Kick-off: six-axis robot arm with a hollow wrist and an adhesive nozzle

Our customers are machine builders who put robots into their own windscreen-bonding cells. They need a floor-mounted arm that lays a bead round a windscreen, and that also takes other tools. We plan 1,500 a year.

**Performance**
- Payload 24 kg, tool included; reach 1,730 mm from the swivel axis to the wrist centre.
- Speeds of at least 170°/s on the three main axes, 360°/s on roll and bend, and 550°/s at the tool.
- Static moments of 50 N m about roll and bend, and 30 N m about the tool axis.
- Repeatability ±0.1 mm.
- A full turn at the base, 180° either way. Roll 180° and bend 120° either way, with a bare flange.

**Fits**
- Foot: four M16 anchors on a 335 mm square, two 12 mm dowels.
- Tool flange: 62 mm boss, eight M4 and a 4 mm pin on a 56 mm circle.
- Base and its connectors no more than 400 mm behind the swivel axis.
- Our 200 V cabinet, which stands apart.
- Tool lines, 40 mm as a bundle, run inside from elbow to flange. Customers also need twelve signal wires and one air line at the elbow.
- Adhesive arrives at 150 bar in a 15 mm hose.

**Use**
- Under 300 kg with the tool.
- Dust and occasional splashes.
- After a power cut the arm holds its load and still knows its position.
- End stops on the three main axes must catch the arm at full speed and load.
- The wrist's wiring must be renewable in the cell without opening a joint.

**Cost:** €12,000 works cost, without cabinet or tool.

We have machining, gear cutting, grinding, sheet-metal, welding and paint shops. Outside suppliers do castings, forgings, extrusions, mouldings, heat treatment, motors, reducers and bearings.

**Design reasoning**

**What 24 kg at full stretch asks**

1. **Load cases.** The payload weighs 235 N. At 50 N m its centre may lie 50 / 235 = 0.21 m from the wrist centre. With the arm stretched level, the shoulder carries 235 × (1.58 + 0.21) = 420 N m. The links beyond it are estimated at 98 kg, centred 0.7 m out, which adds about 670. The elbow carries 235 × (0.82 + 0.21) = 242 N m plus its links.

2. **Reach.** The shoulder stands 150 ahead of the swivel axis, the lower arm is 760 long, and the wrist lies 795 ahead of and 200 above the elbow: 150 + 760 + √(795² + 200²) = 1,730. A roll axis straight through the elbow would be simpler, but the elbow motor crosses the middle plane there and would block the tool lines. Raised by 200, they pass over it.

3. **No balancer, one large drive used twice.** A spring balancer would relieve the shoulder, but the 2 kW motor and 121:1 reducer that turn the head on the base already give 1,220 N m against about 1,090. Using the set on both axes avoids a mechanism and a second set of bought parts, which serves the cost aim.

4. **Cycloidal reducers for the main axes.** Play of 3 arcmin, ordinary in a planetary head, is 1.4 mm at 1,580 mm. The cycloidal units also contain the joint's bearings. The elbow takes a 0.9 kW motor and 125:1, limited by its reducer to 412 N m.

5. **Iron inboard, aluminium outboard.** A kilogram at the wrist costs the shoulder 15.5 N m, and halfway up the lower arm only 3.7. So head and lower arm are ductile iron, elbow housing and forearm A356. The arm stands on one side. Its beam lies 158 off the middle plane, so at rest the payload twists it with no more than 235 × (0.158 + 0.213) = 87 N m. Braking the swivel can twist it far more, with much of the drive's 3,000 N m; whether one arm is stiff enough must be worked out before release. The yoke is ductile iron because only 3.5 mm of wall remains round its clamp ring.

**A full turn, and its stop**

6. **A stop that slides.** The head's lug is 34 wide and the stop's finger 20. Fixed, they would meet near 172°. The finger therefore belongs to a steel dog that slides 34 each way, and the stop acts at 181.7°. At 3,000 N m the dog takes 3,000 / 0.215 = 14 kN. The shoulder's rear stop takes 3,000 / 0.16 = 19 kN, the elbow's 1,029 / 0.105 = 10 kN. All press on urethane.

**Three drives round a 50 mm hole**

7. **Roll.** An in-line motor would fill the passage. A 400 W motor lies crosswise and turns a hollow strain wave set through spiral bevels: 51 × 53/31 = 87:1, 413°/s, 72 N m. A crossed roller bearing 80 × 120 × 16 carries the forearm.

8. **Bend and twist motors stay in the forearm.** Beside a 50 hole, a wrist 128 across leaves 39 mm a side, and the motors are 60 square. Belts run down the fork's two prongs. The right one drives an 80:1 strain wave set, 63 N m. The left one drives mitre gears and a 16:80 spur pair round the flange; with a 5:1 planetary head and 22:50 pulleys that makes 56.8:1 and 40 N m. The planetary head's play is divided by the 11:1 behind it. An eccentric sleeve takes up the spur pair's play.

9. **One prong locates the wrist.** The right prong is 12 thick and only 7 under its belt, so it gives under side load. The left crossed roller bearing holds the yoke both ways, the right bearing floats, and the bend shaft has 1.5 of end room.

**Lines that turn with the arm**

10. **Arm harness.** It rolls in a loop round the base's pedestal, then climbs the lower arm in a conduit. Seventeen user wires and one air line end on a plate at the elbow.

11. **Wrist loom.** Its own harness winds about three turns round the roll shaft. Its plugs pass a hand hole and a slot of 11 × 24 through the shaft, so it can be changed with covers off and joints closed.

12. **Adhesive hose outside.** Inside, it would twist with the tool axis. A swivelling valve takes it from the side, and a fork on the wrist holds the valve's body still.

13. **Base connections.** Connectors face the rear, and the encoder board hangs in an upstand above the box instead of behind it. The backup battery has its own cover.

**Making 1,500 a year**

- Base, head, lower arm, yoke, elbow housing, forearm: sand cast, because their cored rooms would lock a solid die core; milled on the fits. Sand-cast sides mostly have 1 to 1.5° of draft.
- Dome, gear case, conduit clamps: gravity die-cast, about 2° of draft or more.
- Forearm side covers: pressure die-cast with 3 mm walls and fourteen screw points each. This is the dearest tooling, spent where area is large and walls thin.
- Lids and plates: laser-cut, mostly flat, so they need no tools. This too serves the cost aim.
- Shafts, trunnions, most rings: turned. Spur pair: hobbed, case-hardened, ground on its fits.
- Gaskets: NBR, cut on steel-rule dies.
- Bought: six servo motors with spring brakes and absolute encoders, five reducers (the planetary head comes with its motor), bevel and mitre gears, belts, bearings, seals, connectors, valve.

**Assembly**

1. Clip the harness into the open base; fit the stop dog; hang reducer 1 under the head, lower both and screw from below.
2. Fit motor 1, reducer 2, motor 2, lower arm, reducer 3, elbow housing, motor 3.
3. Fit roll shaft and bearing from the front, then seal sleeve and forearm. Wind in the wrist loom.
4. Fit the roll gearing from behind, then motor 4 from the side.
5. Build the yoke, set the spur play, place it in the fork, and slide in the left trunnion, then the right.
6. Fit motors 5 and 6, tension the belts, plug in, grease, close covers, fit the tool.

**Check against the brief**

- Payload and reach: 1,730 met. Shoulder about 1,090 of 1,220 N m. The elbow has 170 N m left for its own links; that is tight, to be tested by weighing; if they are too heavy, it needs a larger reducer.
- Speeds: met; 197, 190, 210, 410, 410 and 620°/s against 170, 360 and 550.
- Wrist moments: met on roll and bend, 72 and 63 N m against 50. The tool axis has 40 N m of drive, but its spur teeth see an estimated 1,310 MPa at 30 N m if contact is uneven, and case-hardened steel endures 1,300 to 1,500 by grade: grade to be set, pair to be tested.
- Repeatability: to be tested. The thin prongs may let the yoke move an estimated 0.3 to 0.6 under side load. What doesn't spring back must stay within 0.1, or the prongs must be thickened.
- Ranges: met; ±180°, ±200°, ±150° against 180, 180 and 120. Bending also turns the flange, which the controller must correct.
- Foot and flange patterns: met; M16 on 335 and 12 mm dowels, 62 boss, eight M4 and a 4 mm pin on 56.
- Rear depth: met at the sockets, 343 of 400. The cabinet's plugs have 57 left; their depth must be checked.
- Cabinet: 200 V motors suit it; that it feeds up to 17 A an axis, three times that for seconds, and reads the encoders must be confirmed.
- Inside passage: met, 50 clear for a bundle of 40. The adhesive tool's adapter narrows it to 25 in front of the flange, and the valve's spindle closes it there.
- Elbow wires and air: met, seventeen and one.
- Adhesive at 150 bar: the nozzle's 1 mm tip wall sees at most 15 × (3.5² + 2.5²) / (3.5² − 2.5²) = 46 MPa; valve and hose to be tested.
- Mass: not shown. An estimated 271 kg is close to the 300 allowed; the castings must be weighed.
- Dust and splashes: to be tested. The head's cable duct is covered, not sealed; if water gets in, its lid and lead openings need seals.
- Power cut: brakes and battery-backed encoders on all axes; holding torque to be tested.
- End stops: missed. Holding peak motor torque and a slow overrun is to be tested, and the arm's full-speed energy, estimated at up to 1,020 J, exceeds the buffers. Before release, the stops on all three main axes, with the castings that bear them, must be made to absorb it and what the motor adds. The model doesn't have this change yet: it still shows the present stops, buffers and castings.
- Wrist wiring: met. Coil and conduit bend tightly at the ends of travel and are wear parts; their life is to be tested.
- Cost: not costed; the parts must be priced against €12,000. The shared drive, missing balancer and flat plates serve it.

design.py (build123d, millimetres) builds the pieces and their assembly, and ends with product, the parts list, where each made piece names the folder of its shop programs. Its other words: bodies: what moves as one, the first standing still; joins: how the copies of a body hold; joints: a tree, each at 0 in the pose drawn; stops: copies that meet at the end of a range; loops: pins that close a linkage; couples: gears, screws, belts and cables; followers: pushed along until they touch; cables: drawn only; order: each copy with the way it comes from, and how far; show: about six seconds of the product at work; stands: false if it is held, hung or bolted down; mounted: what a wall, door or bench holds; along: threaded on before the wire is fixed; pushed: stays until it is moved on; yearly: how many are made in a year; spec: the ratings, loads, sizes and flows of such a product; drives: what moves each axis; tools: tool points with their payload; unit: two parts of one bought reducer or screw; harnesses: wires and cables with their ends, holds and runs, cut to length; tolerances: datums, sizes and fits that matter, by piece. Part 1 of 6:

FILE: design.py
"""Six-axis hollow-wrist robot arm, 24 kg payload and 1730 mm reach, carrying an adhesive nozzle."""
import math
from functools import cache
from typing import NamedTuple

from build123d import *


# ---------------------------------------------------------------- Sizes
# Each link is drawn in its own frame: x ahead, y to the left, z up, with the lower arm upright and the forearm level.
SHOULDER_X, SHOULDER_Z = 150, 505
ARM_LENGTH, ROLL_Z, FOREARM_LENGTH, FLANGE_X = 760, 200, 795, 100
SHOULDER_ANGLE, ELBOW_ANGLE, ROLL_ANGLE, BEND_ANGLE = 23, 30, 0, 34
PASSAGE = 50  # clear through axes 4 to 6
STOCK, SPOT_FACE, DRAFT, DIE_DRAFT = 3, 1, 1.5, 2  # of the castings
FIT, SLIP, LARGE_SLIP = 0.02, 0.04, 0.1  # off a pilot that centres gearing, off any other pilot, and off a spigot over 100 across
PRESS, TIGHT, SMALL_TIGHT, CUP_TIGHT = 0.05, 0.02, 0.008, 0.03  # interference of a pressed shaft, of a bearing's ring or a key, of a ring under 25 across, and of a drawn needle cup
CLAMP_GAP, SHIM, NIP = 0.2, 0.5, 0.04  # a retainer either stays clear of its shaft or housing, or bottoms with a shim picked to nip the ring

# Base
FOOT, FOOT_HEIGHT, ANCHOR_SQUARE, ANCHOR_D, DATUM, DATUM_WIDTH = 375, 22, 335, 18, 200, 60
DOWELS, DOWEL_D = [(-130, 170), (130, 170)], 12
DRUM_R, DRUM_HEIGHT, DRUM_WALL = 194, 160, 9
BOX_BACK, BOX_WIDTH, BOX_HEIGHT = -316, 292, 140
UPSTAND, UPSTAND_SIZE, UPSTAND_TOP = (-285, 29), (58, 202), 200
PEDESTAL_R, PEDESTAL_ROOF, BASE_FLOOR = 100, 140, 26
GREASE_WAY, GREASE_RISE = Vector(-85, -40, 9), 6.5  # the grease tube leaves the pedestal through the floor
BOARD_SIZE, BOARD_THICKNESS, BOARD_HOLES, STANDOFF = (36, 140), 1.6, [(0, -63), (0, 0), (0, 63)], (4.2, 8)
SWIVEL_Z = 162  # face of the first reducer's carrier
DOG_X, DOG_Z, DOG_LENGTH, DOG_TRAVEL = (-242, -200), (132, 146), 80, 34  # the sliding dog that lets axis 1 pass 180 degrees either way
FINGER, SWIVEL_BUFFER, KEEPER_X = (30, 20, 163), 50, (-255, -236)  # the finger's depth, width and top; the buffers' thickness
DOG_TRACK = DOG_LENGTH + 2 * (DOG_TRAVEL + SWIVEL_BUFFER)

# Turning head
SKIRT_R, SKIRT_Z, DECK_Z, RIM_Z, HEAD_R, HEAD_LEFT = 229, 166, 222, 288, 188, 135
DUCT_FLOOR, DUCT_SIDE, DUCT_WALL = 208, -255, 8
DUCT_PLAN = [(-60, 128), (-182, 128, 24), (-238, 0, 230), (-190, -150, 120), (-118, DUCT_SIDE, 24), (140, DUCT_SIDE, 14), (144, -95), (-60, -95)]
RING_R, CHEEK_Y, CHEEK_WALL, CHEEK_ROUND, SCOOP_WALL = 132, -102, 14, 12, 11
SCOOP_EDGE = [(-68, 660), (4, 576, 120), (70, 440, 400)]  # y and z of the shell's open side, which falls to the rim
SHOULDER_Y = -132  # face of the second reducer's carrier
COLLAR, COLLAR_HEIGHT, COLLAR_LEAN = (86, -215), 24, 18  # where the conduit leaves the duct
HOOD, NOTCH_BACK, NOTCH_WIDTH = (-150, 52), -186, 40  # where the large motors' leads leave the duct
EYE_LUG, EYE_BOSSES = Vector(SHOULDER_X, -86, 660), [(-105, 111), (-141, -193)]  # three M12 seats for DIN 580 eye bolts, which come off once the robot stands

# Lower arm
BOSS_R, CAP_R, ARM_WALL, ARM_PARTING, VENT_ANGLE = 116, 84, 8, -129, 168
ARM_WAIST = [(83, 150), (67, 280), (62, 430), (59, 560), (66, 670)]  # half width, height
BOSS_Y, BEAM_Y, CAP_Y = (-176, -122), (-194, -122), (-146, -98)  # outer and inner faces
ARM_OPENINGS = [(288, 66), (450, 56)]  # height, diameter
ARM_BOSSES = [(way * x, z) for x, z in [(61, 330), (59, 400)] for way in (-1, 1)]  # for the user's fittings
CONDUIT_D, GRIP_D, CLAMP_Z, GUIDE_SLOT = 35, 34.2, (298, 412), 68  # the clamp and the collar squeeze the conduit
CONDUIT_Y = BEAM_Y[0] - GRIP_D / 2
GUARD_Z, GUARD_Y, GUARD_TOP, GUARD_HALF, GUARD_SKIRT = (284, 428), -238, 36, 70, -172
SHOULDER_RANGE, ELBOW_RANGE, OVERTRAVEL = (-105, 155), (-150, 85), 1.5  # the buffers touch so far beyond the controller's limits
STOP_X, STOP_Z, STOP_Y, REAR_BUFFER = (-44, 34), (138, 182), (-123, -105), 34  # the buffer on the arm's inner face and the pad that backs it
STOP_LUG, STOP_LUG_Y = 20, -120  # on the cheek; the rear buffer meets it
FRONT_STOP, FRONT_BUFFER = (70.3, 236, 5.5), (40, 30, 10)  # where the arm's front flank meets a round buffer under the head's rim, and its slope there; the buffer's diameter, height and floor
ELBOW_DOG_ANGLE, ELBOW_DOG_R, ELBOW_DOG_Y, ELBOW_DOG_HALF, ELBOW_BUFFER = 313, (88, 122), (-97, -76), 10, (20, 4)  # the buffer's cheeks and its bridge

# Elbow housing
HUB_R, HUB_TOP, HUB_BACK, NECK_Y = 103, 82, -112, (-62, 35)
ELBOW_Y = -66  # face of the third reducer's carrier
BARREL_R, BARREL_X, SEAM_X = 70, (140, 288), 301
ENTRY, ENTRY_SIZE, ENTRY_Y, DOME_Y = (215, 183), (144, 162, 64), -148, -196
ENTRY_SIDES, CROWN_SIDES = (72, 82, 81, 82, 72, 82, 81, 82), (36, 36, 43, 62, 57, 68, 55, 46)  # from the entry's middle to its eight sides, from the front over the top: at the seam, and round the dome's flat crown
DOME_RIM, DOME_WALL, DOME_LUG_Y, DOME_EAR = 11, 4.5, -184, (151, 235)
SPOUT_ANGLE, SPOUT_LENGTH, SPOUT_WIDTH, SPOUT_Y = 226, 116, 56, -167
MOUTH, MOUTH_SPAN = (24, 74), 51  # the block at the spout's end, whose two screws squeeze the conduit
PADS_X, PAD_TOP, PAD_SPAN, SIDE_PAD = (170, 276), 273, 68, (232, ROLL_Z)
CASE_R, CASE_BACK, ROLL_MOTOR_X, ROLL_MOTOR_Y = 53, 50, 97, -57
HAT_X, SPLINE_X, SHAFT_X, ROOT_X, CHAMBER_X, CHAMBER_R = 137, 179, 200, 286, (212, 264), 64
SPOOL_X, RIB_X, FOREARM_X = (210, CHAMBER_X[1]), (205, CHAMBER_X[0]), SEAM_X + 1
SPOOL_EDGE, LINER_SEAT, PIN_DEPTH = 1.5, 7, 8
WIRE_R, WIRE_SLOT = 32.6, (11, 24)  # the slot through axis 4 passes the wrist motors' plugs, and lies on the left, where the forearm's weight loads the joint least
WINDOW, WINDOW_SIZE, COIL_COVER = (CHAMBER_X[0] + 25, ROLL_Z), (50, 60, 10), (58, 90, 20)  # the hand hole by which the wrist's harness is wound and tied
USER_SOCKET, USER_AIR = (144, 62), [(182, 77), (126, 25)]
GROMMET, GROMMET_D, TIE_BAR, SPOOL_D, SPOOL_EYE, SPOOL_TIE_X, SPOOL_TIE_ANGLE = (124, 88), 16, (CHAMBER_X[0] + 8, 147), 54, 33.3, 250, -46
LAY_SLOT, LAY_SLOT_SIZE, LAY_SLOT_RIM = (TIE_BAR[0], ROLL_Z - 33), (16, 36, 6), (32, 52, 14)  # the hand hole's frame runs on round the slot for the wrist's leads
LEAD_WAY_X = (76, 104)  # from the elbow motor's pocket into the neck
SPOOL_LEAD = 8  # the tie's eye leans toward the lead slot

# Forearm
BACK_Z, BELLY_Z, TIP_R, FOREARM_WALL = 98, -31, 59, 4.5
RIGHT_SEAM, RIGHT_FACE, LEFT_SEAM, LEFT_FACE, COVER_WALL, COVER_STOCK = -78, -86, 83, 96, 3, 0.6
FORK_GAP, FORK_ROOT, FORK_BOSSES = 132, 592, [(608, -56), (608, 56)]
FORK_PLAN = [(FORK_ROOT, 32, 38), (682, 56, 20), (696, FORK_GAP / 2, 20), (900, FORK_GAP / 2)]  # the prongs thicken behind the wrist's sweep
TRAY_Y, PRONG_Y, PRONG_WALL, BELT_WAY = (-73, 78.5), (-74, 75), 11, 40  # the floors under the belts, and the faces round axis 5
OUTPUT_D, OUTPUT_X, ROOT_WALL = 122, FOREARM_X + 10, 14  # the seal sleeve's flange lies in a recess of the forearm's root
COLLAR_X, ROOM_X, MOTOR_Z = 319, (OUTPUT_X + ROOT_WALL + 2, 580), 61.5
BEND_MOTOR, TWIST_MOTOR = (522, -52), (403, 66)  # x and y of their flanges
COVER_POINTS = [(311, 18), (352, 91), (466, 92), (582, 92), (658, 83), (738, 66), (835, 35), (848, -2), (833, -37), (736, -42), (644, -25.5), (548, -25), (466, -25), (376, -25)]

# Wrist
WRIST_R, WRIST_X, CAP_X, HUB_Y, LUG_CIRCLE = 64, (43, 87), 94, (26, 64), 134
FLANGE_DISC, FLANGE_BOSS, FLANGE_BOSS_HEIGHT, FLANGE_CIRCLE = 100, 62, 5, 56
GEAR_X, GEAR_WIDTH, OUTPUT_BEARING_X = 58, 12, 71
TRANSFER_X, SLEEVE_X, SLEEVE_D, ECCENTRIC, THRUST_WASHER = 13, (26, 56.5), 26, 0.2, 1  # the transfer shaft runs in an eccentric sleeve
BEND_CUP_Y, BEND_SPLINE_Y, BEND_BELT_Y, TWIST_BELT_Y = -34, -56, -78, 85.5
RIGHT_BEARING_Y, LEFT_TRUNNION_Y, LEFT_BEARING_Y, MITRE_BEARING_Y = -51, 62, 69.5, 68.5  # their inner faces
PRONG_CIRCLE, PRONG_FLANGES, RETAINER, MITRE_ROOM = 99, (4, 4.5), 4, 52  # the thickness of the right trunnion's flange, the left cap's and the left retainer's
BEND_FLOAT, SMALL_BEARING_Y, SMALL_SHOULDER_R = 1.5, -66.5, 9.5  # the small bearing locates the bend shaft, which floats in the yoke so that the prongs can give
BEND_RETAINER_D, BEND_RETAINER_Y, BEND_RETAINER_CIRCLE, BEND_RETAINER_GRIP = 38, (-67, -64), 32, 3  # holds the small bearing in the right trunnion
CLAMP_RING_D, CLAMP_RING_X, CLAMP_RING_CIRCLE = 119, (82, 88.8), 110  # holds the flange's bearing under the wrist cap

# Gearing
BIG_RATIO, ELBOW_RATIO, ROLL_RATIO, BEND_RATIO, GEARHEAD_RATIO = 121, 125, 51, 80, 5
BEVEL_MODULE, BEVEL_TEETH, MITRE_MODULE, MITRE_TEETH, MITRE_WIDTH = 1.5, (31, 53), 2, 17, 8
SPUR_MODULE, SPUR_TEETH, SPUR_SHIFT = 1, (16, 80), (0.3, -0.3)
BEVEL_BACKLASH, BACKLASH, SPUR_BACKLASH = 0.05, 0.01, 0.02  # off each tooth; shims set the bevel and mitre gears' at assembly, and the eccentric sleeve the spur pair's
BEVEL_WIDTH, BEVEL_SPIRAL = 7, 35
GEAR_BLEND = 0.5  # where the flange gear's thin hubs meet its disc, against cracks in the quench
TRANSFER_Y = SPUR_MODULE * sum(SPUR_TEETH) / 2
BELT_PITCH, BEND_PULLEYS, BEND_BELT_WIDTH, TWIST_PULLEYS, TWIST_BELT_WIDTH = 5, (20, 20), 6, (22, 50), 10
BEND_KEYWAY, TWIST_KEYWAY = (3, 3.2), (4, 3.5)  # DIN 6885 on shafts of 10 and 12: side, radius at the keyway's floor
BEND_KEY, PULLEY_KEY, TWIST_SHAFT = 8, 14, 12
PARALLEL_KEY_B = 4  # width
PARALLEL_KEY_H = 4  # height
PARALLEL_KEY_L = 10  # length over the round ends
PARALLEL_KEY_CHAMFER = 0.2  # chamfer of the long edges
KEY_TOP = sum(BEND_KEYWAY)

# Dispensing tool, along the flange's axis from the wrist centre
VALVE_X, INLET_X, NUT_X, NOZZLE_TIP, HOSE_Z, HOSE_D, BRACKET_X = 148, 205, 259, 304, 104, 15, (73, 87)
TINE_GAP, TINE_Y, KEEPER_Z, PILOT_X = 20, 17.5, 146, (108, 156)  # the bracket's fork, and the valve's two air inlets

# Sheet
PLATE, SHEET, CONNECTOR_PLATE, MOTOR_PLATE, HEAVY_PLATE, TOOTHED_WASHER = 3, 2, 4, 5, 5, 0.6
CLINCH_D = 5.4  # shank of an M4 self-clinching nut
WASHER = (6.4, 11, 1.6)  # ISO 7092 for M6
GASKET, SQUEEZED = 1, 0.8

# ISO metric screws: pitch, clearance hole, ISO 4762 head and key, counterbore
PITCH = {3: 0.5, 4: 0.7, 5: 0.8, 6: 1, 8: 1.25, 10: 1.5, 12: 1.75}
CLEARANCE = {3: 3.4, 4: 4.5, 5: 5.5, 6: 6.6, 8: 9, 10: 11}
HEAD = {3: 5.5, 4: 7, 5: 8.5, 6: 10, 8: 13, 10: 16}
KEY = {3: 2.5, 4: 3, 5: 4, 6: 5, 8: 6, 10: 8}
COUNTERBORE = {3: 6.5, 4: 8, 5: 10, 6: 11, 8: 15, 10: 18}

# ---------------------------------------------------------------- Frames and patterns
UP, DOWN, LEFT, RIGHT, AHEAD, BACK = (Vector(v) for v in [(0, 0, 1), (0, 0, -1), (0, 1, 0), (0, -1, 0), (1, 0, 0), (-1, 0, 0)])
FLOOR = Location()
ARM = Pos(SHOULDER_X, 0, SHOULDER_Z) * Rot(0, SHOULDER_ANGLE, 0)
ELBOW = ARM * Pos(0, 0, ARM_LENGTH) * Rot(0, ELBOW_ANGLE, 0)
ROLL = ELBOW * Pos(0, 0, ROLL_Z)
FOREARM = ROLL * Rot(ROLL_ANGLE, 0, 0)
WRIST = FOREARM * Pos(FOREARM_LENGTH, 0, 0) * Rot(0, BEND_ANGLE, 0)
SHOULDER, ARM_TOP, ROLL_AXIS, TIP = (SHOULDER_X, SHOULDER_Z), (0, ARM_LENGTH), (0, ROLL_Z), (FOREARM_LENGTH, 0)


def along(point, way, turn=0):
    """The place at a point whose z points that way."""
    return Plane(point, x_dir=AHEAD if not way.X else UP if way.Y else LEFT, z_dir=way).location * Rot(0, 0, turn)


def spot(frame, *point):
    """A point of a link, in the product's frame."""
    return (frame * Pos(*point)).position


def way_of(frame, way):
    return spot(frame, way) - frame.position


def side(y):
    """The plane at y on which a sketch is drawn in x and z."""
    return Plane.XZ.offset(-y)


def polar(radius, angle, centre=(0, 0)):
    return centre[0] + radius * math.cos(math.radians(angle)), centre[1] + radius * math.sin(math.radians(angle))


def touch(point, centre, radius, turn):
    """Where a tangent from the point meets a circle."""
    reach = Vector(point) - Vector(centre)
    return polar(radius, math.degrees(math.atan2(reach.Y, reach.X) + turn * math.acos(radius / reach.length)), centre)


def circle(d, count, start=0, centre=(0, 0)):
    return [polar(d / 2, start + 360 * k / count, centre) for k in range(count)]


def corners(width, height, centre=(0, 0)):
    return [(centre[0] + a * width / 2, centre[1] + b * height / 2) for a, b in [(-1, -1), (1, -1), (1, 1), (-1, 1)]]


def prong_points(*places):
    """Of sixteen places round axis 5, those that the belt and the cover's bosses leave free."""
    return [circle(PRONG_CIRCLE, 16)[k] for k in places]


def at_tip(y, points):
    return at_y(y, [(FOREARM_LENGTH + x, z) for x, z in points])


def clusters(cluster, start=0):
    """Three like groups of holes, between a reducer's three crankshafts."""
    return [polar(radius, start + third + angle) for third in (0, 120, 240) for radius, angle in cluster]


def at_x(x, points):
    return [Vector(x, y, z) for y, z in points]


def at_y(y, points):
    return [Vector(x, y, z) for x, z in points]


def at_z(z, points):
    return [Vector(x, y, z) for x, y in points]


# ---------------------------------------------------------------- Machined features
class Holes(NamedTuple):
    """Like holes. way points out of the metal; sink is a counterbore above the mouth, as diameter and height."""
    points: list
    way: Vector
    d: float
    depth: float
    kind: str = "drill"
    through: bool = True
    sink: tuple = ()
    point: int = 140  # of the drill

    @property
    def sized(self):
        """How deep the full size goes."""
        return self.depth + self.through * (2 * PITCH[self.d] if self.kind == "tap" else 0.5)

    @property
    def pilot(self):
        """Diameter and depth of the drilled hole."""
        if self.kind == "tap":
            return self.d - PITCH[self.d], self.sized + 2 * PITCH[self.d]
        return (self.d - 0.2, self.sized + 1) if self.kind == "ream" else (self.d, self.sized)

    def cutters(self):
        d, depth = self.pilot
        steps = [(0, -depth - d / 2 / math.tan(math.radians(self.point / 2))), (d / 2, -depth)]
        steps += [(d / 2, -self.sized), (self.d / 2, -self.sized)] if d < self.d else []
        steps += [(self.d / 2, 0), (self.sink[0] / 2, 0), (self.sink[0] / 2, self.sink[1]), (0, self.sink[1])] if self.sink else [(self.d / 2, 1), (0, 1)]
        with BuildPart() as hole:
            spin(steps)
        return [along(point, self.way) * hole.part for point in self.points]


class Seat(NamedTuple):
    """A bore or a round faced pad, with its floor at at. A lead-in marks a fit; an island is left standing as a spigot."""
    name: str
    at: tuple
    way: Vector
    d: float
    depth: float
    lead: float = 0
    island: float = 0

    def cutters(self):
        r, inner = self.d / 2, self.island / 2
        mouth = [(r, self.depth - self.lead), (r + self.lead, self.depth)] if self.lead else [(r, self.depth)]
        with BuildPart() as seat:
            spin([(inner, 0), (r, 0), *mouth, (inner, self.depth)])
        return [along(self.at, self.way) * seat.part]


class Flat(NamedTuple):
    """An oblong faced pad or pocket, with its floor at at; size is width, height and corner radius."""
    name: str
    at: tuple
    way: Vector
    size: tuple
    depth: float
    turn: float = 0

    @property
    def place(self):
        return along(self.at, self.way, self.turn)

    def cutters(self):
        with BuildPart() as flat:
            extrude(oblong(*self.size), self.depth)
        return [self.place * flat.part]


class Screws(NamedTuple):
    """Like cap screws in a link's frame. The points lie under their heads, and grip is the thickness that they clamp."""
    frame: Location
    d: int
    length: int
    points: list
    way: Vector
    grip: float

    def clear(self, sink=0):
        return Holes(self.points, self.way, CLEARANCE[self.d], self.grip, sink=(COUNTERBORE[self.d], sink) if sink else ())

    def tapped(self, through=0):
        mouths = [point - self.way * self.grip for point in self.points]
        return Holes(mouths, self.way, self.d, through or self.length - self.grip + 2 * PITCH[self.d], "tap", bool(through))


def tooling(points, way, depth, sunk=()):
    """Holes for the screws of a milling fixture, whose heads may be sunk below the cut"""
    return [Holes(points, way, CLEARANCE[6], depth)] + ([Holes(points, way, *sunk, through=False, point=118)] if sunk else [])


def keyway(size, z, length):
    """A keyway on the x side of a shaft, with its middle at z."""
    width, floor = size
    return Flat("keyway", (floor, 0, z), AHEAD, (width - TIGHT, length, width / 2 - 0.1), width)


def machine(features):
    """Cuts seats, flats and holes from the part in hand."""
    add([cutter for feature in features for cutter in feature.cutters()], mode=Mode.SUBTRACT)


# ---------------------------------------------------------------- Sketches and bodies
def outline(points):
    """A polygon; a third number rounds that corner."""
    with BuildSketch() as sketch:
        Polygon(*[point[:2] for point in points], align=None)
        for x, y, radius in [point for point in points if len(point) == 3]:
            fillet(sketch.vertices().sort_by_distance((x, y, 0))[0], radius)
    return sketch.face()


def oblong(width, height, radius, centre=(0, 0)):
    return outline([(*corner, radius) for corner in corners(width, height, centre)])


def discs(d, points):
    with BuildSketch() as sketch:
        with Locations(*points):
            Circle(d / 2)
    return sketch.sketch


def inset(face, wall, bosses=(), boss_d=0):
    """What a wall and its screw bosses leave free inside an outline."""
    with BuildSketch() as sketch:
        add(face)
        offset(amount=-wall)
        if bosses:
            add(discs(boss_d, bosses), mode=Mode.SUBTRACT)
    return sketch.faces().sort_by(SortBy.AREA)[-1]


def chamfered(profile):
    """The corners of a profile; a third number chamfers that corner."""
    result = []
    for before, corner, after in zip(profile[-1:] + profile, profile, profile[1:] + profile[:1]):
        here = Vector(corner[:2])
        ends = [here + (Vector(other[:2]) - here).normalized() * corner[2] for other in (before, after)] if len(corner) == 3 else [here]
        result += [(end.X, end.Y) for end in ends]
    return result


def spin(profile, place=FLOOR, mode=Mode.ADD):
    """Revolves a profile of radii and heights about the z of a place."""
    revolve(place * (Plane.XZ * outline(chamfered(profile))), place.z_axis, mode=mode)


def ring(bore, d, low, high, edge=0):
    """The profile of a plain ring."""
    points = [(bore / 2, low), (d / 2, low), (d / 2, high), (bore / 2, high)]
    return [(*point, edge) if edge and point[0] else point for point in points]


def across(sketch, y0, y1, mode=Mode.ADD):
    """Extrudes a sketch in x and z from one y to another."""
    extrude(side(y1) * sketch, y1 - y0, mode=mode)


def upward(sketch, z0, z1, taper=0, mode=Mode.ADD):
    extrude(Plane.XY.offset(z0) * sketch, z1 - z0, taper=taper, mode=mode)


def tapered(face, y0, y1, draft):
    """Extrudes a side view from one y to another, toward which it narrows."""
    start = side(y0) * face
    extrude(start if start.normal_at().Y * (y1 - y0) > 0 else -start, abs(y1 - y0), taper=draft)


def drafted(face, y0, y1, parting=0, draft=DRAFT):
    """A slab of that side view, drafted both ways from its parting."""
    with BuildPart() as slab:
        extrude(side(parting) * face, parting - y0, taper=draft)
        extrude(-(side(parting) * face), y1 - parting, taper=draft)
    return slab.part


# ---------------------------------------------------------------- Catalogue sizes of the bought units
class Cycloidal(NamedTuple):
    """Heights count from the carrier's face."""
    d: int
    flange: tuple
    spigot: int
    spigot_top: int
    length: int
    carrier: int
    case_circle: int
    case_screw: int
    cluster: list
    motor: int  # height of the motor's flange


class Servo(NamedTuple):
    square: int
    flange: int
    spigot: tuple
    circle: int
    screw: int
    shaft: tuple
    stator: int
    brake: int
    encoder: int
    plugs: tuple  # power, encoder
    gearhead: int = 0
    tapped: int = 0  # the thread in the shaft's end


class StrainWave(NamedTuple):
    """Heights count from the flexspline's mounting face: a cup's boss, or a silk hat's brim."""
    d: int
    pitch_d: float
    seat: int
    width: float
    circle: int
    screws: tuple  # count, size
    boss: tuple  # diameter, height, bore
    boss_circle: int
    boss_screws: tuple


BIG_REDUCER = Cycloidal(238, (22, 42), 202, 70, 83, 180, 221, 10, [(79, -27), (69, -13.5), (80, 0), (54, 0), (69, 13.5), (79, 27)], 100)
ELBOW_REDUCER = Cycloidal(159, (18, 34), 130, 56, 65, 112, 145, 6, [(43, -28), (43, 0), (43, 28)], -46)
BIG_MOTOR = Servo(130, 12, (110, 5), 145, 8, (22, 26), 102, 42, 34, ("M23 6", "M12 8"), tapped=5)
ELBOW_MOTOR = BIG_MOTOR._replace(stator=71, encoder=46)
SMALL_MOTOR = Servo(60, 7, (50, 3), 70, 5, (14, 24), 62, 38, 24, ("Mini-Fit 2x3", "Micro-Fit 2x4"))
ROLL_MOTOR = SMALL_MOTOR._replace(shaft=(14, 16), plugs=("M12 power 6", "M8 8"), tapped=4)  # sealed, as it lies in the open
GEARED_MOTOR = SMALL_MOTOR._replace(stator=84, gearhead=30)
ROLL_WAVE = StrainWave(110, 81.3, 28, 14, 100, (12, 4), (134, 6, 114), 124, (12, 5))
BEND_WAVE = StrainWave(85, 63.5, BEND_CUP_Y - BEND_SPLINE_Y, 10, 75, (12, 4), (40, 6, 20), 30, (8, 6))
# Bearings and lip seals: bore, outside, width
ROLL_BEARING, GENERATOR_BEARING, FLANGE_BEARING = (80, 120, 16), (60, 78, 10), (70, 100, 13)
RIGHT_BEARING, LEFT_BEARING, BEARING_6900, BEARING_699 = (90, 106, 8), (70, 86, 8), (10, 22, 6), (9, 20, 6)
BEARING_3004, BEARING_HK1212 = (20, 42, 16), (12, 18, 12)
ROLL_SEAL, FLANGE_SEAL, LINER_SEAL, GEAR_SEAL, PINION_SEAL = (90, 104, 6), (100, 114, 5), (53, 65, 6), (55, 63, 5), (35, 52, 7)
SPLINE_SEAL, RIGHT_SEAL, LEFT_SEAL = FLANGE_SEAL, (*RIGHT_BEARING[:2], 5), (73, 82, 4)
HUB_BORE, MOTOR_HUB_BORE = BEARING_6900[0] + SLIP, SMALL_MOTOR.shaft[0] + SLIP / 2
BIG_CLIP, SMALL_CLIP, CLIP_BAND = 22, 8, 1.5
PLUG = 5  # the thread of the grease plugs

SWIVEL_MOTOR_Z, SHOULDER_MOTOR_Y, ELBOW_MOTOR_Y = SWIVEL_Z + BIG_REDUCER.motor, SHOULDER_Y + BIG_REDUCER.motor, ELBOW_Y - ELBOW_REDUCER.motor
PLATE_X, USER_Y, LID_Z, BASE_LID_Z = BOX_BACK - SQUEEZED - CONNECTOR_PLATE, NECK_Y[1] + SQUEEZED + PLATE, RIM_Z + SHEET, UPSTAND_TOP + SQUEEZED + SHEET  # outer faces
RETAINER_Y = LEFT_BEARING_Y + LEFT_BEARING[2] + SHIM
BATTERY_X, BOARD_Z = PLATE_X - SQUEEZED, BASE_LID_Z - STANDOFF[1]

# ---------------------------------------------------------------- Screwed joints
POWER_SOCKET, ENCODER_SOCKET, BASE_USER_SOCKET, BASE_AIR, GREASE_UNION = (54, 66), (110, 66), (-2, 51), [(4, 100)], (-118, 109)
BOND_POINTS = [(14, 26), (84, 26)]  # studs for the earth wire and for the screens
SOCKET_SPAN, ENCODER_SPAN, USER_SPAN = 94, 70, 29
SOCKET_POINTS = circle(SOCKET_SPAN, 2, 90, POWER_SOCKET) + circle(ENCODER_SPAN, 2, 90, ENCODER_SOCKET)
BATTERY, BATTERY_WINDOW, BATTERY_SPAN, BLANK = (-84, 44), (76, 32, 4), 62, (-55, 94)
PLATE_POINTS = [(y, z) for y in (-136, -10, 136) for z in (9, 131)]
BATTERY_COVER_POINTS = [(-36, 22), (-36, 58), (-130, 30), (-112, 84)]
BLANK_POINTS, OPTION_POINTS = corners(52, 32, BLANK), corners(72, 38, (BLANK[0], BLANK[1] + 3))  # the outer four close the holes for an optional socket's bracket
UPSTAND_POINTS, BOARD_POINTS = corners(38, 182, UPSTAND), [(UPSTAND[0] + x, UPSTAND[1] + y) for x, y in BOARD_HOLES]
LID_POINTS = [(-138, 121), (-191, 86), (-213, 0), (-180, -146), (-112, -245), (-10, -247)]
DUCT_PLATE_POINTS = [(x, z) for x in (-92, 14, 120) for z in (216, 279)]
COLLAR_POINTS = [(COLLAR[0] - 56, DUCT_SIDE + 9), (COLLAR[0] + 44, DUCT_SIDE + 10)]
EARTH = Vector(-284, -20, 20)  # a bare, faced boss on the connector box's floor
HOOD_POINTS = [(HOOD[0], HOOD[1] + y) for y in (-48, 48)]
USER_PLATE_POINTS = [(106, 90), (105, 4), (143, 6), (207, 72), (190, 102)]
DOME_POINTS = [(192, 254), (236, 255), (277, 214), (276, 149), (232, 111)]
DOME_LUGS = [DOME_EAR, *circle(MOUTH_SPAN, 2, SPOUT_ANGLE + 90, polar(SPOUT_LENGTH - MOUTH[0] / 2, SPOUT_ANGLE, ENTRY))]
SLEEVE_POINTS, SLEEVE_PIN, SLEEVE_SINK = circle(68, 12)[1:], polar(34, 195), 6  # the wrist's leads take the twelfth place
FOREARM_POINTS, FOREARM_PIN = [polar(51, half + angle) for half in (0, 180) for angle in (-13, 13, 72, 108)], polar(51, 45)
SHAFT_END = ROOT_X - 2 - CLAMP_GAP  # the seal sleeve's spigot takes the rest of the roll bearing's bore
COIL_COVER_POINTS = circle(78, 2, 90, (WINDOW[0] + 3, ROLL_Z))
BEARING_RING_CIRCLE, SPLINE_HUB_CIRCLE, FLANGE_GEAR_CIRCLE = 129, 63, 62
RIGHT_POINTS, RIGHT_PINS, LEFT_POINTS = prong_points(1, 3, 5, 6, 9, 10, 11, 13, 15), prong_points(4, 12), prong_points(1, 3, 4, 6, 7, 9, 11, 13, 15)
BEND_RETAINER_POINTS = circle(BEND_RETAINER_CIRCLE, 3)
LEFT_TRUNNION_POINTS, CUP_PINS, CLAMP_RING_POINTS = circle(61, 6, 30), circle(34, 2, 22.5), circle(CLAMP_RING_CIRCLE, 10, 18)
MOTOR_SLOTS = (84, 28)
GUARD_SLOPE = [Vector(way * (GUARD_TOP + GUARD_HALF) / 2, GUARD_Y + (GUARD_HALF - GUARD_TOP) / 2, 0) for way in (1, -1)]
GUARD_WAYS = [Vector(way, -1, 0).normalized() for way in (1, -1)]
CLAMP_SPAN, BRACKET_SPAN, BRACKET_HOLE = 78, 44, 5
BRACKET_MID = sum(BRACKET_X) / 2
KEEPER_POINTS = [(KEEPER_X[0] + 7, y) for y in (-125, -75, -25, 25, 75, 125)]
COLLAR_BACK, COLLAR_CLAMP_Y, COLLAR_GAP = -66, (-22, 21.5), 0.4
# The arm at its two stops, as the head sees it; the elbow's dog, as the arm sees it, and at its two stops, as the housing sees it
ARM_BACK, ARM_DOWN = (Pos(*SHOULDER) * Rot(0, 0, -limit - way * OVERTRAVEL) for way, limit in zip((-1, 1), SHOULDER_RANGE))
FRONT_SEAT = ARM_DOWN * Pos(*FRONT_STOP[:2]) * Rot(0, 0, FRONT_STOP[2]) * Pos(FRONT_BUFFER[1], 0)  # x points into the head
FRONT_BUFFER_AT, FRONT_BUFFER_WAY = spot(side(-152).location * FRONT_SEAT, 0, 0), way_of(side(0).location * FRONT_SEAT, BACK)
ELBOW_DOG = Pos(*ARM_TOP) * Rot(0, 0, ELBOW_DOG_ANGLE) * Pos(sum(ELBOW_DOG_R) / 2, 0)
ELBOW_STOPS = [(way, Rot(0, 0, ELBOW_DOG_ANGLE + limit + way * OVERTRAVEL)) for way, limit in zip((-1, 1), ELBOW_RANGE)]
REAR_BUFFER_AT, REAR_BUFFER_SPAN, ELBOW_BUFFER_HOLES = (STOP_X[0] + REAR_BUFFER / 2, sum(STOP_Z) / 2), 26, circle(18, 2)
CARRIER_WALL = 24  # of the elbow housing, under the steel ring that spreads the load of the carrier's screws


def interference(ring_d):
    return TIGHT if ring_d >= 25 else SMALL_TIGHT


def seat_d(bearing):
    return bearing[1] - interference(bearing[1])


def journal_r(bearing):
    return (bearing[0] + interference(bearing[0])) / 2


def case_points(reducer, centre=(0, 0)):
    return circle(reducer.case_circle, 16, 360 / 32, centre)


def motor_points(motor, centre=(0, 0), turn=0):
    return circle(motor.circle, 4, 45 + turn, centre)


# All screws are class 12.9, and all but the earth and bond screws are set in thread-locking sealant; fixed faces without a gasket or an O-ring get flange sealant
SCREWS = {
    "Plate screw": Screws(FLOOR, 5, 12, at_x(PLATE_X, PLATE_POINTS), BACK, CONNECTOR_PLATE + SQUEEZED),
    "Battery cover screw": Screws(FLOOR, 4, 8, at_x(BATTERY_X - SHEET, BATTERY_COVER_POINTS), BACK, SHEET + SQUEEZED),
    "Battery screw": Screws(FLOOR, 3, 6, at_x(BATTERY_X - SHEET, circle(BATTERY_SPAN, 2, 0, BATTERY)), BACK, SHEET),
    "Blank screw": Screws(FLOOR, 4, 6, at_x(PLATE_X - SHEET, BLANK_POINTS), BACK, SHEET),
    "Option screw": Screws(FLOOR, 4, 6, at_x(PLATE_X, OPTION_POINTS), BACK, 0),
    "Socket screw": Screws(FLOOR, 4, 8, at_x(PLATE_X - 4, SOCKET_POINTS), BACK, 4),
    "Base user screw": Screws(FLOOR, 3, 6, at_x(PLATE_X - 3, corners(USER_SPAN, USER_SPAN, BASE_USER_SOCKET)), BACK, 3),
    "Base lid screw": Screws(FLOOR, 4, 10, at_z(BASE_LID_Z, UPSTAND_POINTS), UP, SHEET + SQUEEZED),
    "Board screw": Screws(FLOOR, 3, 6, at_z(BOARD_Z - BOARD_THICKNESS, BOARD_POINTS), DOWN, BOARD_THICKNESS),
    "Earth screw": Screws(FLOOR, 5, 10, [EARTH + UP * (TOOTHED_WASHER + 1)], UP, TOOTHED_WASHER + 1),  # clamps the earth wire's ring on a toothed washer
    "Bond screw": Screws(FLOOR, 5, 12, at_x(PLATE_X, BOND_POINTS), BACK, 0),
    "Keeper screw": Screws(FLOOR, 6, 16, at_z(DOG_Z[1] + HEAVY_PLATE, KEEPER_POINTS), UP, HEAVY_PLATE),
    "Swivel carrier screw": Screws(FLOOR, 10, 40, at_z(PEDESTAL_ROOF, clusters(BIG_REDUCER.cluster)), DOWN, SWIVEL_Z - PEDESTAL_ROOF),
    "Swivel case screw": Screws(FLOOR, 10, 35, at_z(SWIVEL_Z + BIG_REDUCER.flange[0], case_points(BIG_REDUCER)), DOWN, 20),
    "Swivel motor screw": Screws(FLOOR, 8, 25, at_z(SWIVEL_MOTOR_Z + BIG_MOTOR.flange, motor_points(BIG_MOTOR, turn=45)), UP, BIG_MOTOR.flange),
    "Shoulder case screw": Screws(FLOOR, 10, 35, at_y(SHOULDER_Y + BIG_REDUCER.flange[0], case_points(BIG_REDUCER, SHOULDER)), RIGHT, 20),
    "Shoulder motor screw": Screws(FLOOR, 8, 25, at_y(SHOULDER_MOTOR_Y + BIG_MOTOR.flange, motor_points(BIG_MOTOR, SHOULDER)), LEFT, BIG_MOTOR.flange),
    "Front buffer screw": Screws(FLOOR, 8, 20, [FRONT_BUFFER_AT + FRONT_BUFFER_WAY * FRONT_BUFFER[2]], FRONT_BUFFER_WAY, FRONT_BUFFER[2]),
    "Duct lid screw": Screws(FLOOR, 5, 12, at_z(LID_Z, LID_POINTS), UP, SHEET),
    "Duct plate screw": Screws(FLOOR, 5, 10, at_y(DUCT_SIDE - SHEET, DUCT_PLATE_POINTS), RIGHT, SHEET),
    "Collar screw": Screws(FLOOR, 6, 35, at_z(LID_Z + COLLAR_HEIGHT, COLLAR_POINTS), UP, COLLAR_HEIGHT + SHEET),
    "Collar clamp screw": Screws(FLOOR, 5, 80, at_x(COLLAR[0] + COLLAR_BACK, [(COLLAR[1] + y, LID_Z + COLLAR_HEIGHT / 2) for y in COLLAR_CLAMP_Y]), BACK, -COLLAR_BACK),
    "Hood screw": Screws(FLOOR, 4, 8, at_z(LID_Z + SHEET, HOOD_POINTS), UP, SHEET),
    "Shoulder carrier screw": Screws(ARM, 10, 60, at_y(BOSS_Y[0] + SPOT_FACE, clusters(BIG_REDUCER.cluster, 30)), RIGHT, SHOULDER_Y - BOSS_Y[0] - SPOT_FACE),
    "Rear buffer screw": Screws(ARM, 5, 20, at_y(STOP_Y[0] + 11, circle(REAR_BUFFER_SPAN, 2, 90, REAR_BUFFER_AT)), LEFT, 11),
    "Elbow case screw": Screws(ARM, 6, 30, at_y(ELBOW_Y - ELBOW_REDUCER.flange[0], case_points(ELBOW_REDUCER, ARM_TOP)), LEFT, 16),
    "Clamp screw": Screws(ARM, 5, 40, at_y(BEAM_Y[0] - 32, [(way * CLAMP_SPAN / 2, z) for z in CLAMP_Z for way in (-1, 1)]), RIGHT, 32),
    "Front guard screw": Screws(ARM, 6, 10, [GUARD_SLOPE[0] + GUARD_WAYS[0] * PLATE + UP * z for z in CLAMP_Z], GUARD_WAYS[0], PLATE),
    "Rear guard screw": Screws(ARM, 6, 10, [GUARD_SLOPE[1] + GUARD_WAYS[1] * PLATE + UP * z for z in CLAMP_Z], GUARD_WAYS[1], PLATE),
    "Elbow carrier screw": Screws(ELBOW, 10, 45, at_y(ELBOW_Y + CARRIER_WALL + HEAVY_PLATE, clusters(ELBOW_REDUCER.cluster)), LEFT, CARRIER_WALL + HEAVY_PLATE),
    "Elbow motor screw": Screws(ELBOW, 8, 25, at_y(ELBOW_MOTOR_Y + ELBOW_MOTOR.flange, motor_points(ELBOW_MOTOR)), LEFT, ELBOW_MOTOR.flange),
    "Elbow buffer screw": Screws(ARM, 5, 12, at_y(ELBOW_DOG_Y[1] + ELBOW_BUFFER[1], [tuple(spot(ELBOW_DOG, *hole))[:2] for hole in ELBOW_BUFFER_HOLES]), LEFT, ELBOW_BUFFER[1]),
    "User plate screw": Screws(ELBOW, 4, 10, at_y(USER_Y, USER_PLATE_POINTS), LEFT, PLATE + SQUEEZED),
    "Elbow user screw": Screws(ELBOW, 3, 6, at_y(USER_Y + 3, corners(USER_SPAN, USER_SPAN, USER_SOCKET)), LEFT, 3),
    "Dome screw": Screws(ELBOW, 5, 16, at_y(ENTRY_Y - 6, DOME_POINTS), RIGHT, 6),
    "Dome lug screw": Screws(ELBOW, 5, 40, at_y(ENTRY_Y - 31, DOME_LUGS), RIGHT, 31),
    "Support screw": Screws(ELBOW, 6, 16, at_z(PAD_TOP + HEAVY_PLATE, [(PADS_X[1], way * PAD_SPAN / 2) for way in (-1, 1)]), UP, HEAVY_PLATE),
    "Bearing ring screw": Screws(ROLL, 4, 16, at_x(BARREL_X[1] + 7, circle(BEARING_RING_CIRCLE, 12, 15)), AHEAD, 7),
    "Roll spline screw": Screws(FOREARM, 4, 20, at_x(SPLINE_X - ROLL_WAVE.width, circle(ROLL_WAVE.circle, 12)), BACK, ROLL_WAVE.width),
    "Gear case screw": Screws(ROLL, 5, 25, at_x(HAT_X - 5, circle(ROLL_WAVE.boss_circle, 12, -135)[:10]), BACK, 5 + ROLL_WAVE.boss[1]),  # they also clamp the flexspline's brim
    "Roll motor screw": Screws(ROLL, 5, 16, at_y(ROLL_MOTOR_Y - SMALL_MOTOR.flange, motor_points(SMALL_MOTOR, (ROLL_MOTOR_X, 0))), RIGHT, SMALL_MOTOR.flange),
    "Coil cover screw": Screws(ELBOW, 4, 8, at_y(-CHAMBER_R - SHEET, COIL_COVER_POINTS), RIGHT, SHEET),
    "Spline hub screw": Screws(FOREARM, 4, 10, at_x(SHAFT_X - 4.5, circle(SPLINE_HUB_CIRCLE, 12, 15)), BACK, 4.5),
    "Seal sleeve screw": Screws(FOREARM, 5, 30, at_x(OUTPUT_X - SLEEVE_SINK, SLEEVE_POINTS), AHEAD, OUTPUT_X - SLEEVE_SINK - SHAFT_END),
    "Forearm screw": Screws(FOREARM, 6, 25, at_x(OUTPUT_X + ROOT_WALL + WASHER[2], FOREARM_POINTS), AHEAD, ROOT_WALL + WASHER[2]),  # driven from the empty motor room and the tunnel
    "Right trunnion screw": Screws(FOREARM, 4, 12, at_tip(PRONG_Y[0] - PRONG_FLANGES[0], RIGHT_POINTS), RIGHT, PRONG_FLANGES[0]),
    "Left cap screw": Screws(FOREARM, 4, 12, at_tip(PRONG_Y[1] + PRONG_FLANGES[1], LEFT_POINTS), LEFT, PRONG_FLANGES[1]),
    "Left trunnion screw": Screws(WRIST, 4, 25, at_y(RETAINER_Y + RETAINER, LEFT_TRUNNION_POINTS), LEFT, RETAINER_Y + RETAINER - HUB_Y[1]),  # driven through the pulley's holes
    "Bend retainer screw": Screws(FOREARM, 3, 6, at_tip(BEND_RETAINER_Y[0] - BEND_RETAINER_GRIP, BEND_RETAINER_POINTS), RIGHT, BEND_RETAINER_GRIP),
    "Bend spline screw": Screws(FOREARM, 4, 16, at_y(BEND_SPLINE_Y, circle(BEND_WAVE.circle, 12, 0, TIP)), LEFT, BEND_WAVE.width),
    "Bend motor screw": Screws(FOREARM, 5, 12, at_y(BEND_MOTOR[1] + SMALL_MOTOR.flange, motor_points(SMALL_MOTOR, (BEND_MOTOR[0], MOTOR_Z))), LEFT, SMALL_MOTOR.flange),
    "Twist motor screw": Screws(FOREARM, 5, 12, at_y(TWIST_MOTOR[1] - SMALL_MOTOR.flange, motor_points(SMALL_MOTOR, (TWIST_MOTOR[0], MOTOR_Z))), RIGHT, SMALL_MOTOR.flange),
    "Bend plate screw": Screws(FOREARM, 4, 12, at_y(BEND_MOTOR[1] - MOTOR_PLATE, corners(*MOTOR_SLOTS, (BEND_MOTOR[0], MOTOR_Z))), RIGHT, MOTOR_PLATE),
    "Twist plate screw": Screws(FOREARM, 4, 12, at_y(TWIST_MOTOR[1] + MOTOR_PLATE, corners(*MOTOR_SLOTS, (TWIST_MOTOR[0], MOTOR_Z))), LEFT, MOTOR_PLATE),
    "Right cover screw": Screws(FOREARM, 4, 10, at_y(RIGHT_SEAM - 4, COVER_POINTS), RIGHT, 4),
    "Left cover screw": Screws(FOREARM, 4, 16, at_y(LEFT_SEAM + 9, COVER_POINTS), LEFT, 9),
    "Bend cup screw": Screws(WRIST, 6, 14, at_y(BEND_CUP_Y - BEND_WAVE.boss[1], circle(BEND_WAVE.boss_circle, 8)), RIGHT, BEND_WAVE.boss[1]),
    "Clamp ring screw": Screws(WRIST, 3, 10, at_x(CLAMP_RING_X[0] + 3.6, CLAMP_RING_POINTS), AHEAD, 3.6),
    "Wrist cap screw": Screws(WRIST, 4, 12, at_x(WRIST_X[1] + 3, circle(LUG_CIRCLE, 4, 45)), AHEAD, 3),
    "Bracket screw": Screws(WRIST, 5, 16, at_z(WRIST_R + 8, [(BRACKET_X[0] + BRACKET_HOLE, way * BRACKET_SPAN / 2) for way in (-1, 1)]), UP, 8),
    "Tube block screw": Screws(WRIST, 5, 20, at_z(-WRIST_R - 12, [(BRACKET_X[0] + BRACKET_HOLE, way * BRACKET_SPAN / 2) for way in (-1, 1)]), DOWN, 12),
    "Fork screw": Screws(WRIST, 5, 35, [Vector(BRACKET_MID, -TINE_Y, KEEPER_Z)], RIGHT, TINE_Y + TINE_GAP / 2),
    "Flange gear screw": Screws(WRIST, 3, 20, at_x(GEAR_X, circle(FLANGE_GEAR_CIRCLE, 8)), BACK, GEAR_WIDTH),
    "Tool screw": Screws(WRIST, 4, 12, at_x(FLANGE_X + 6, circle(FLANGE_CIRCLE, 8, 22.5)), AHEAD, 6),
}

SET_SCREWS = {  # frame, size, length, tip, way
    "Small set screw-1": (FOREARM, 3, 3, Vector(FOREARM_LENGTH + KEY_TOP, BEND_SPLINE_Y + 3.5, 0), AHEAD),
    "Set screw-1": (ROLL, 4, 5, Vector(130, 30, 0), LEFT),
    "Set screw-2": (FOREARM, 4, 5, Vector(BEND_MOTOR[0] - 7, BEND_BELT_Y + 10, MOTOR_Z), BACK),
    "Set screw-3": (FOREARM, 4, 5, Vector(FOREARM_LENGTH - BEARING_6900[0] / 2, BEND_BELT_Y, 0), BACK),
    "Set screw-4": (FOREARM, 4, 5, Vector(TWIST_MOTOR[0] - 7, TWIST_BELT_Y - 11, MOTOR_Z), BACK),
    "Sleeve set screw-1": (WRIST, 6, 10, Vector(sum(SLEEVE_X) / 2, TRANSFER_Y, ECCENTRIC + (SLEEVE_D - FIT) / 2), UP),
    "Spindle set screw-1": (WRIST, 6, 10, Vector(134, 11.5, 0), LEFT),
}

# Cable clips: frame, size, screw, the face's normal, the way from the screw to the bundle
CLIPS = {
    "Harness clip-1": (FLOOR, BIG_CLIP, Vector(*polar(136, 140), BASE_FLOOR + 4), UP, Vector(polar(1, 140))),
    "Harness clip-2": (FLOOR, BIG_CLIP, Vector(*polar(136, 140), 208), DOWN, Vector(polar(1, 140))),
    "Lead clip-1": (ELBOW, SMALL_CLIP, Vector(0, ELBOW_MOTOR_Y + STOCK, -73), LEFT, DOWN),
    "Lead clip-2": (FOREARM, SMALL_CLIP, Vector(*FORK_BOSSES[0], BACK_Z), UP, LEFT),
}
GREASE = {  # frame, mouth, way, depth to the grease
    "Grease nipple-1": (ARM, Vector(-44, BOSS_Y[0], -20), RIGHT, 44),
    "Grease nipple-2": (ARM, Vector(0, CAP_Y[0], ARM_LENGTH + 46), RIGHT, 12),
    "Grease nipple-3": (FLOOR, Vector(PLATE_X - 7, *GREASE_UNION), BACK, 0),  # on the connector plate; a tube leads on to the pedestal's roof
    "Grease nipple-4": (ROLL, Vector(ROLL_MOTOR_X, 0, CASE_R - 3), UP, 9),
}
SWIVEL_INLET = Vector(-50, 0, PEDESTAL_ROOF)
VENT_WAY = at_y(0, [polar(1, VENT_ANGLE)])[0]

PLUGS = {f"Grease plug-{k + 1}": row for k, row in enumerate([  # the outlets of axes 1 to 4, then an inlet and an outlet for each of the wrist's three rooms
    (FLOOR, Vector(*polar(74, 225), SWIVEL_MOTOR_Z), UP, 14),
    (FLOOR, Vector(SHOULDER_X, SHOULDER_MOTOR_Y, SHOULDER_Z + 74), LEFT, 14),
    (ARM, Vector(0, ARM_PARTING, ARM_LENGTH) + VENT_WAY * (CAP_R + 7), VENT_WAY, 39),
    (ROLL, Vector(SPLINE_X + 6, BARREL_R, 0), LEFT, 14),
    *[(WRIST, Vector(x, y, 0) + way * r, way, depth) for x, y, r, depth in [(0, -37, 40.5, 8), (0, 50.5, 50, 25), (61, 0, WRIST_R - 1, 18)] for way in (UP, DOWN)],
])}


def plug_hole(name):
    _, point, way, depth = PLUGS[name]
    return [Holes([point], way, PLUG - PITCH[PLUG], depth), Holes([point], way, PLUG, 8.5, "tap", False)]


def clip_hole(name, through=0):
    _, _, point, way, _ = CLIPS[name]
    return Holes([point], way, 5, through or 9, "tap", bool(through))


def grease_hole(name):
    _, point, way, depth = GREASE[name]
    return [Holes([point], way, 5, depth, sink=(12, 4)), Holes([point], way, 6, 8, "tap", False)]


def raised(holes):
    """Holes about the roll axis, in the elbow housing's frame."""
    return holes._replace(points=[point + UP * ROLL_Z for point in holes.points])


# ---------------------------------------------------------------- Base
@cache
def base_skin():
    with BuildPart() as skin:
        upward(oblong(FOOT + 1, FOOT + 1, 20), -STOCK, FOOT_HEIGHT, DRAFT)
        spin([(0, -STOCK), (DRUM_R + 4, -STOCK), (DRUM_R, DRUM_HEIGHT), (0, DRUM_HEIGHT)])
        for turn in (0, 90, 270):  # reference pads
            upward(Rot(0, 0, turn) * oblong(40, DATUM_WIDTH, 4, (DATUM + STOCK - 20, 0)), -STOCK, FOOT_HEIGHT - 1, DRAFT)
        upward(oblong(220, BOX_WIDTH + 6, 4.5, (BOX_BACK - 5.5 + 110, 0)), -STOCK, BOX_HEIGHT, 1.2)
        upward(oblong(*UPSTAND_SIZE, 6, UPSTAND), BOX_HEIGHT - 1, UPSTAND_TOP + STOCK, DRAFT)
        spin([(0, PEDESTAL_ROOF), (PEDESTAL_R, PEDESTAL_ROOF), (PEDESTAL_R - 1, SWIVEL_Z + 7), (0, SWIVEL_Z + 7)])
        spin([(0, -STOCK), (PEDESTAL_R - 6, -STOCK), (PEDESTAL_R - 9, PEDESTAL_ROOF - 2), (0, PEDESTAL_ROOF - 2)], mode=Mode.SUBTRACT)
        blends = [*at_z(FOOT_HEIGHT, [polar(DRUM_R + 4, angle) for angle in (-120, -45, 45, 120)] + circle(BOX_WIDTH + 4, 2, 90, (-160, 0))), *at_z(80, circle(BOX_WIDTH, 2, 90, (-129, 0))),
                  (-DRUM_R, 1, BOX_HEIGHT), (0, PEDESTAL_R - 9, PEDESTAL_ROOF - 2)]
        fillet([skin.edges().sort_by_distance(point)[0] for point in blends], 8)
        upward(oblong(69, DOG_TRACK + 38, 8, (-223.5, 0)), BOX_HEIGHT - 1, DOG_Z[1] + 2, DRAFT)  # pad of the swivel stop
    return skin.part


def lid_opening():
    return oblong(UPSTAND_SIZE[0] - 20, UPSTAND_SIZE[1] - 40, 10, UPSTAND)


def box_opening():
    return oblong(BOX_WIDTH - 22, BOX_HEIGHT - 32, 14, (0, BOX_HEIGHT / 2))


@cache
def base_room():
    """The ring in which the harness folds, and the connector box"""
    with BuildPart() as room:
        spin([(PEDESTAL_R + 4, BASE_FLOOR, 8), (DRUM_R - DRUM_WALL + 3, BASE_FLOOR, 4), (DRUM_R - DRUM_WALL, DRUM_HEIGHT + 1), (PEDESTAL_R + 1, DRUM_HEIGHT + 1)])
        extrude(Plane.YZ.offset(BOX_BACK - 10) * box_opening(), 204)
        spin(ring(0, 2 * (DRUM_R - DRUM_WALL + 1), 0, BASE_FLOOR), mode=Mode.SUBTRACT)
        upward(discs(18, [tuple(EARTH)[:2]]), 10, EARTH.Z + 2, mode=Mode.SUBTRACT)
        upward(lid_opening(), BOX_HEIGHT - 30, UPSTAND_TOP + 10)
        upward(discs(22, [tuple(CLIPS["Harness clip-1"][2])[:2]]), 10, CLIPS["Harness clip-1"][2].Z, mode=Mode.SUBTRACT)
    return room.part


ANCHOR_HOLES = Holes(at_z(FOOT_HEIGHT - 2, corners(ANCHOR_SQUARE, ANCHOR_SQUARE)), UP, ANCHOR_D, FOOT_HEIGHT)  # for M16 anchors
BASE_CUTS = [
    Flat("mounting face", (-60, 0, 0), DOWN, (560, 430, 10), STOCK + 1),
    Holes(SCREWS["Swivel carrier screw"].points, DOWN, CLEARANCE[10], 0, sink=(COUNTERBORE[10], 8)),
    Holes([SWIVEL_INLET], DOWN, 5, SWIVEL_Z - PEDESTAL_ROOF, sink=(14, 4)),
    Holes([SWIVEL_INLET], DOWN, 6, 8, "tap", False),
    *[Holes([point - UP * point.Z], DOWN, 5, point.Z + 2, "tap") for point in (CLIPS["Harness clip-1"][2], EARTH)],
    Holes([EARTH], UP, 5, 0, sink=(22, 3)),
    Flat("stop pad", (-226.5, 0, DOG_Z[1]), UP, (58, DOG_TRACK + 70, 10.5), 3),
    Flat("dog's track", (sum(DOG_X) / 2, 0, DOG_Z[0]), UP, (DOG_X[1] - DOG_X[0], DOG_TRACK, 8.5), DOG_Z[1] - DOG_Z[0]),
    SCREWS["Keeper screw"].tapped(),
    Seat("pedestal", (0, 0, SWIVEL_Z + 4), UP, 2 * PEDESTAL_R + 6, STOCK + 1),
    Seat("carrier seat", (0, 0, SWIVEL_Z), UP, BIG_REDUCER.carrier, 4, lead=1),
    Holes(at_z(SWIVEL_Z, clusters(BIG_REDUCER.cluster)), UP, CLEARANCE[10], SWIVEL_Z - PEDESTAL_ROOF),
    ANCHOR_HOLES._replace(depth=0, sink=(32, 4)),
    Holes(at_z(0, DOWELS), DOWN, DOWEL_D, FOOT_HEIGHT, "ream"),
    Flat("lid face", (*UPSTAND, UPSTAND_TOP), UP, (UPSTAND_SIZE[0] + 10, UPSTAND_SIZE[1] + 10, 10), STOCK + 1),
    SCREWS["Base lid screw"].tapped(),
    Flat("connector face", (BOX_BACK, 0, BOX_HEIGHT / 2), BACK, (BOX_WIDTH + 20, BOX_HEIGHT + 32, 10), 7),
    SCREWS["Plate screw"].tapped(),
    *[Flat("reference face", way * DATUM + UP * 10, way, (DATUM_WIDTH + 12, 36, 10), STOCK + 1) for way in (AHEAD, LEFT, RIGHT)],
]
GREASE_HOLE = Holes([GREASE_WAY], AHEAD.rotate(Axis.Y, GREASE_RISE), 8, 99, sink=(8, 4))


def make_base():
    with BuildPart() as base:
        add(base_skin())
        add(base_room(), mode=Mode.SUBTRACT)
        machine(BASE_CUTS)
        machine([ANCHOR_HOLES, GREASE_HOLE])
    return base.part


# ---------------------------------------------------------------- Turning head
def scoop_section(y, wall=0, foot=RIM_Z - 6):
    """The shoulder's side view at y: its ring, with flanks that run down to the round rim."""
    r = RING_R - wall - abs(y) / 50
    front = math.sqrt((HEAD_R - 7) ** 2 - y * y) - wall - (RIM_Z - foot) / 2
    with BuildSketch() as section:
        with BuildLine():
            top = ThreePointArc(touch((front, foot), SHOULDER, r, 1), polar(r, 70, SHOULDER), polar(r, 160, SHOULDER))
            Polyline(top @ 1, (-82 + wall, foot), (front, foot), top @ 0)
        make_face()
    return side(y) * section.face()
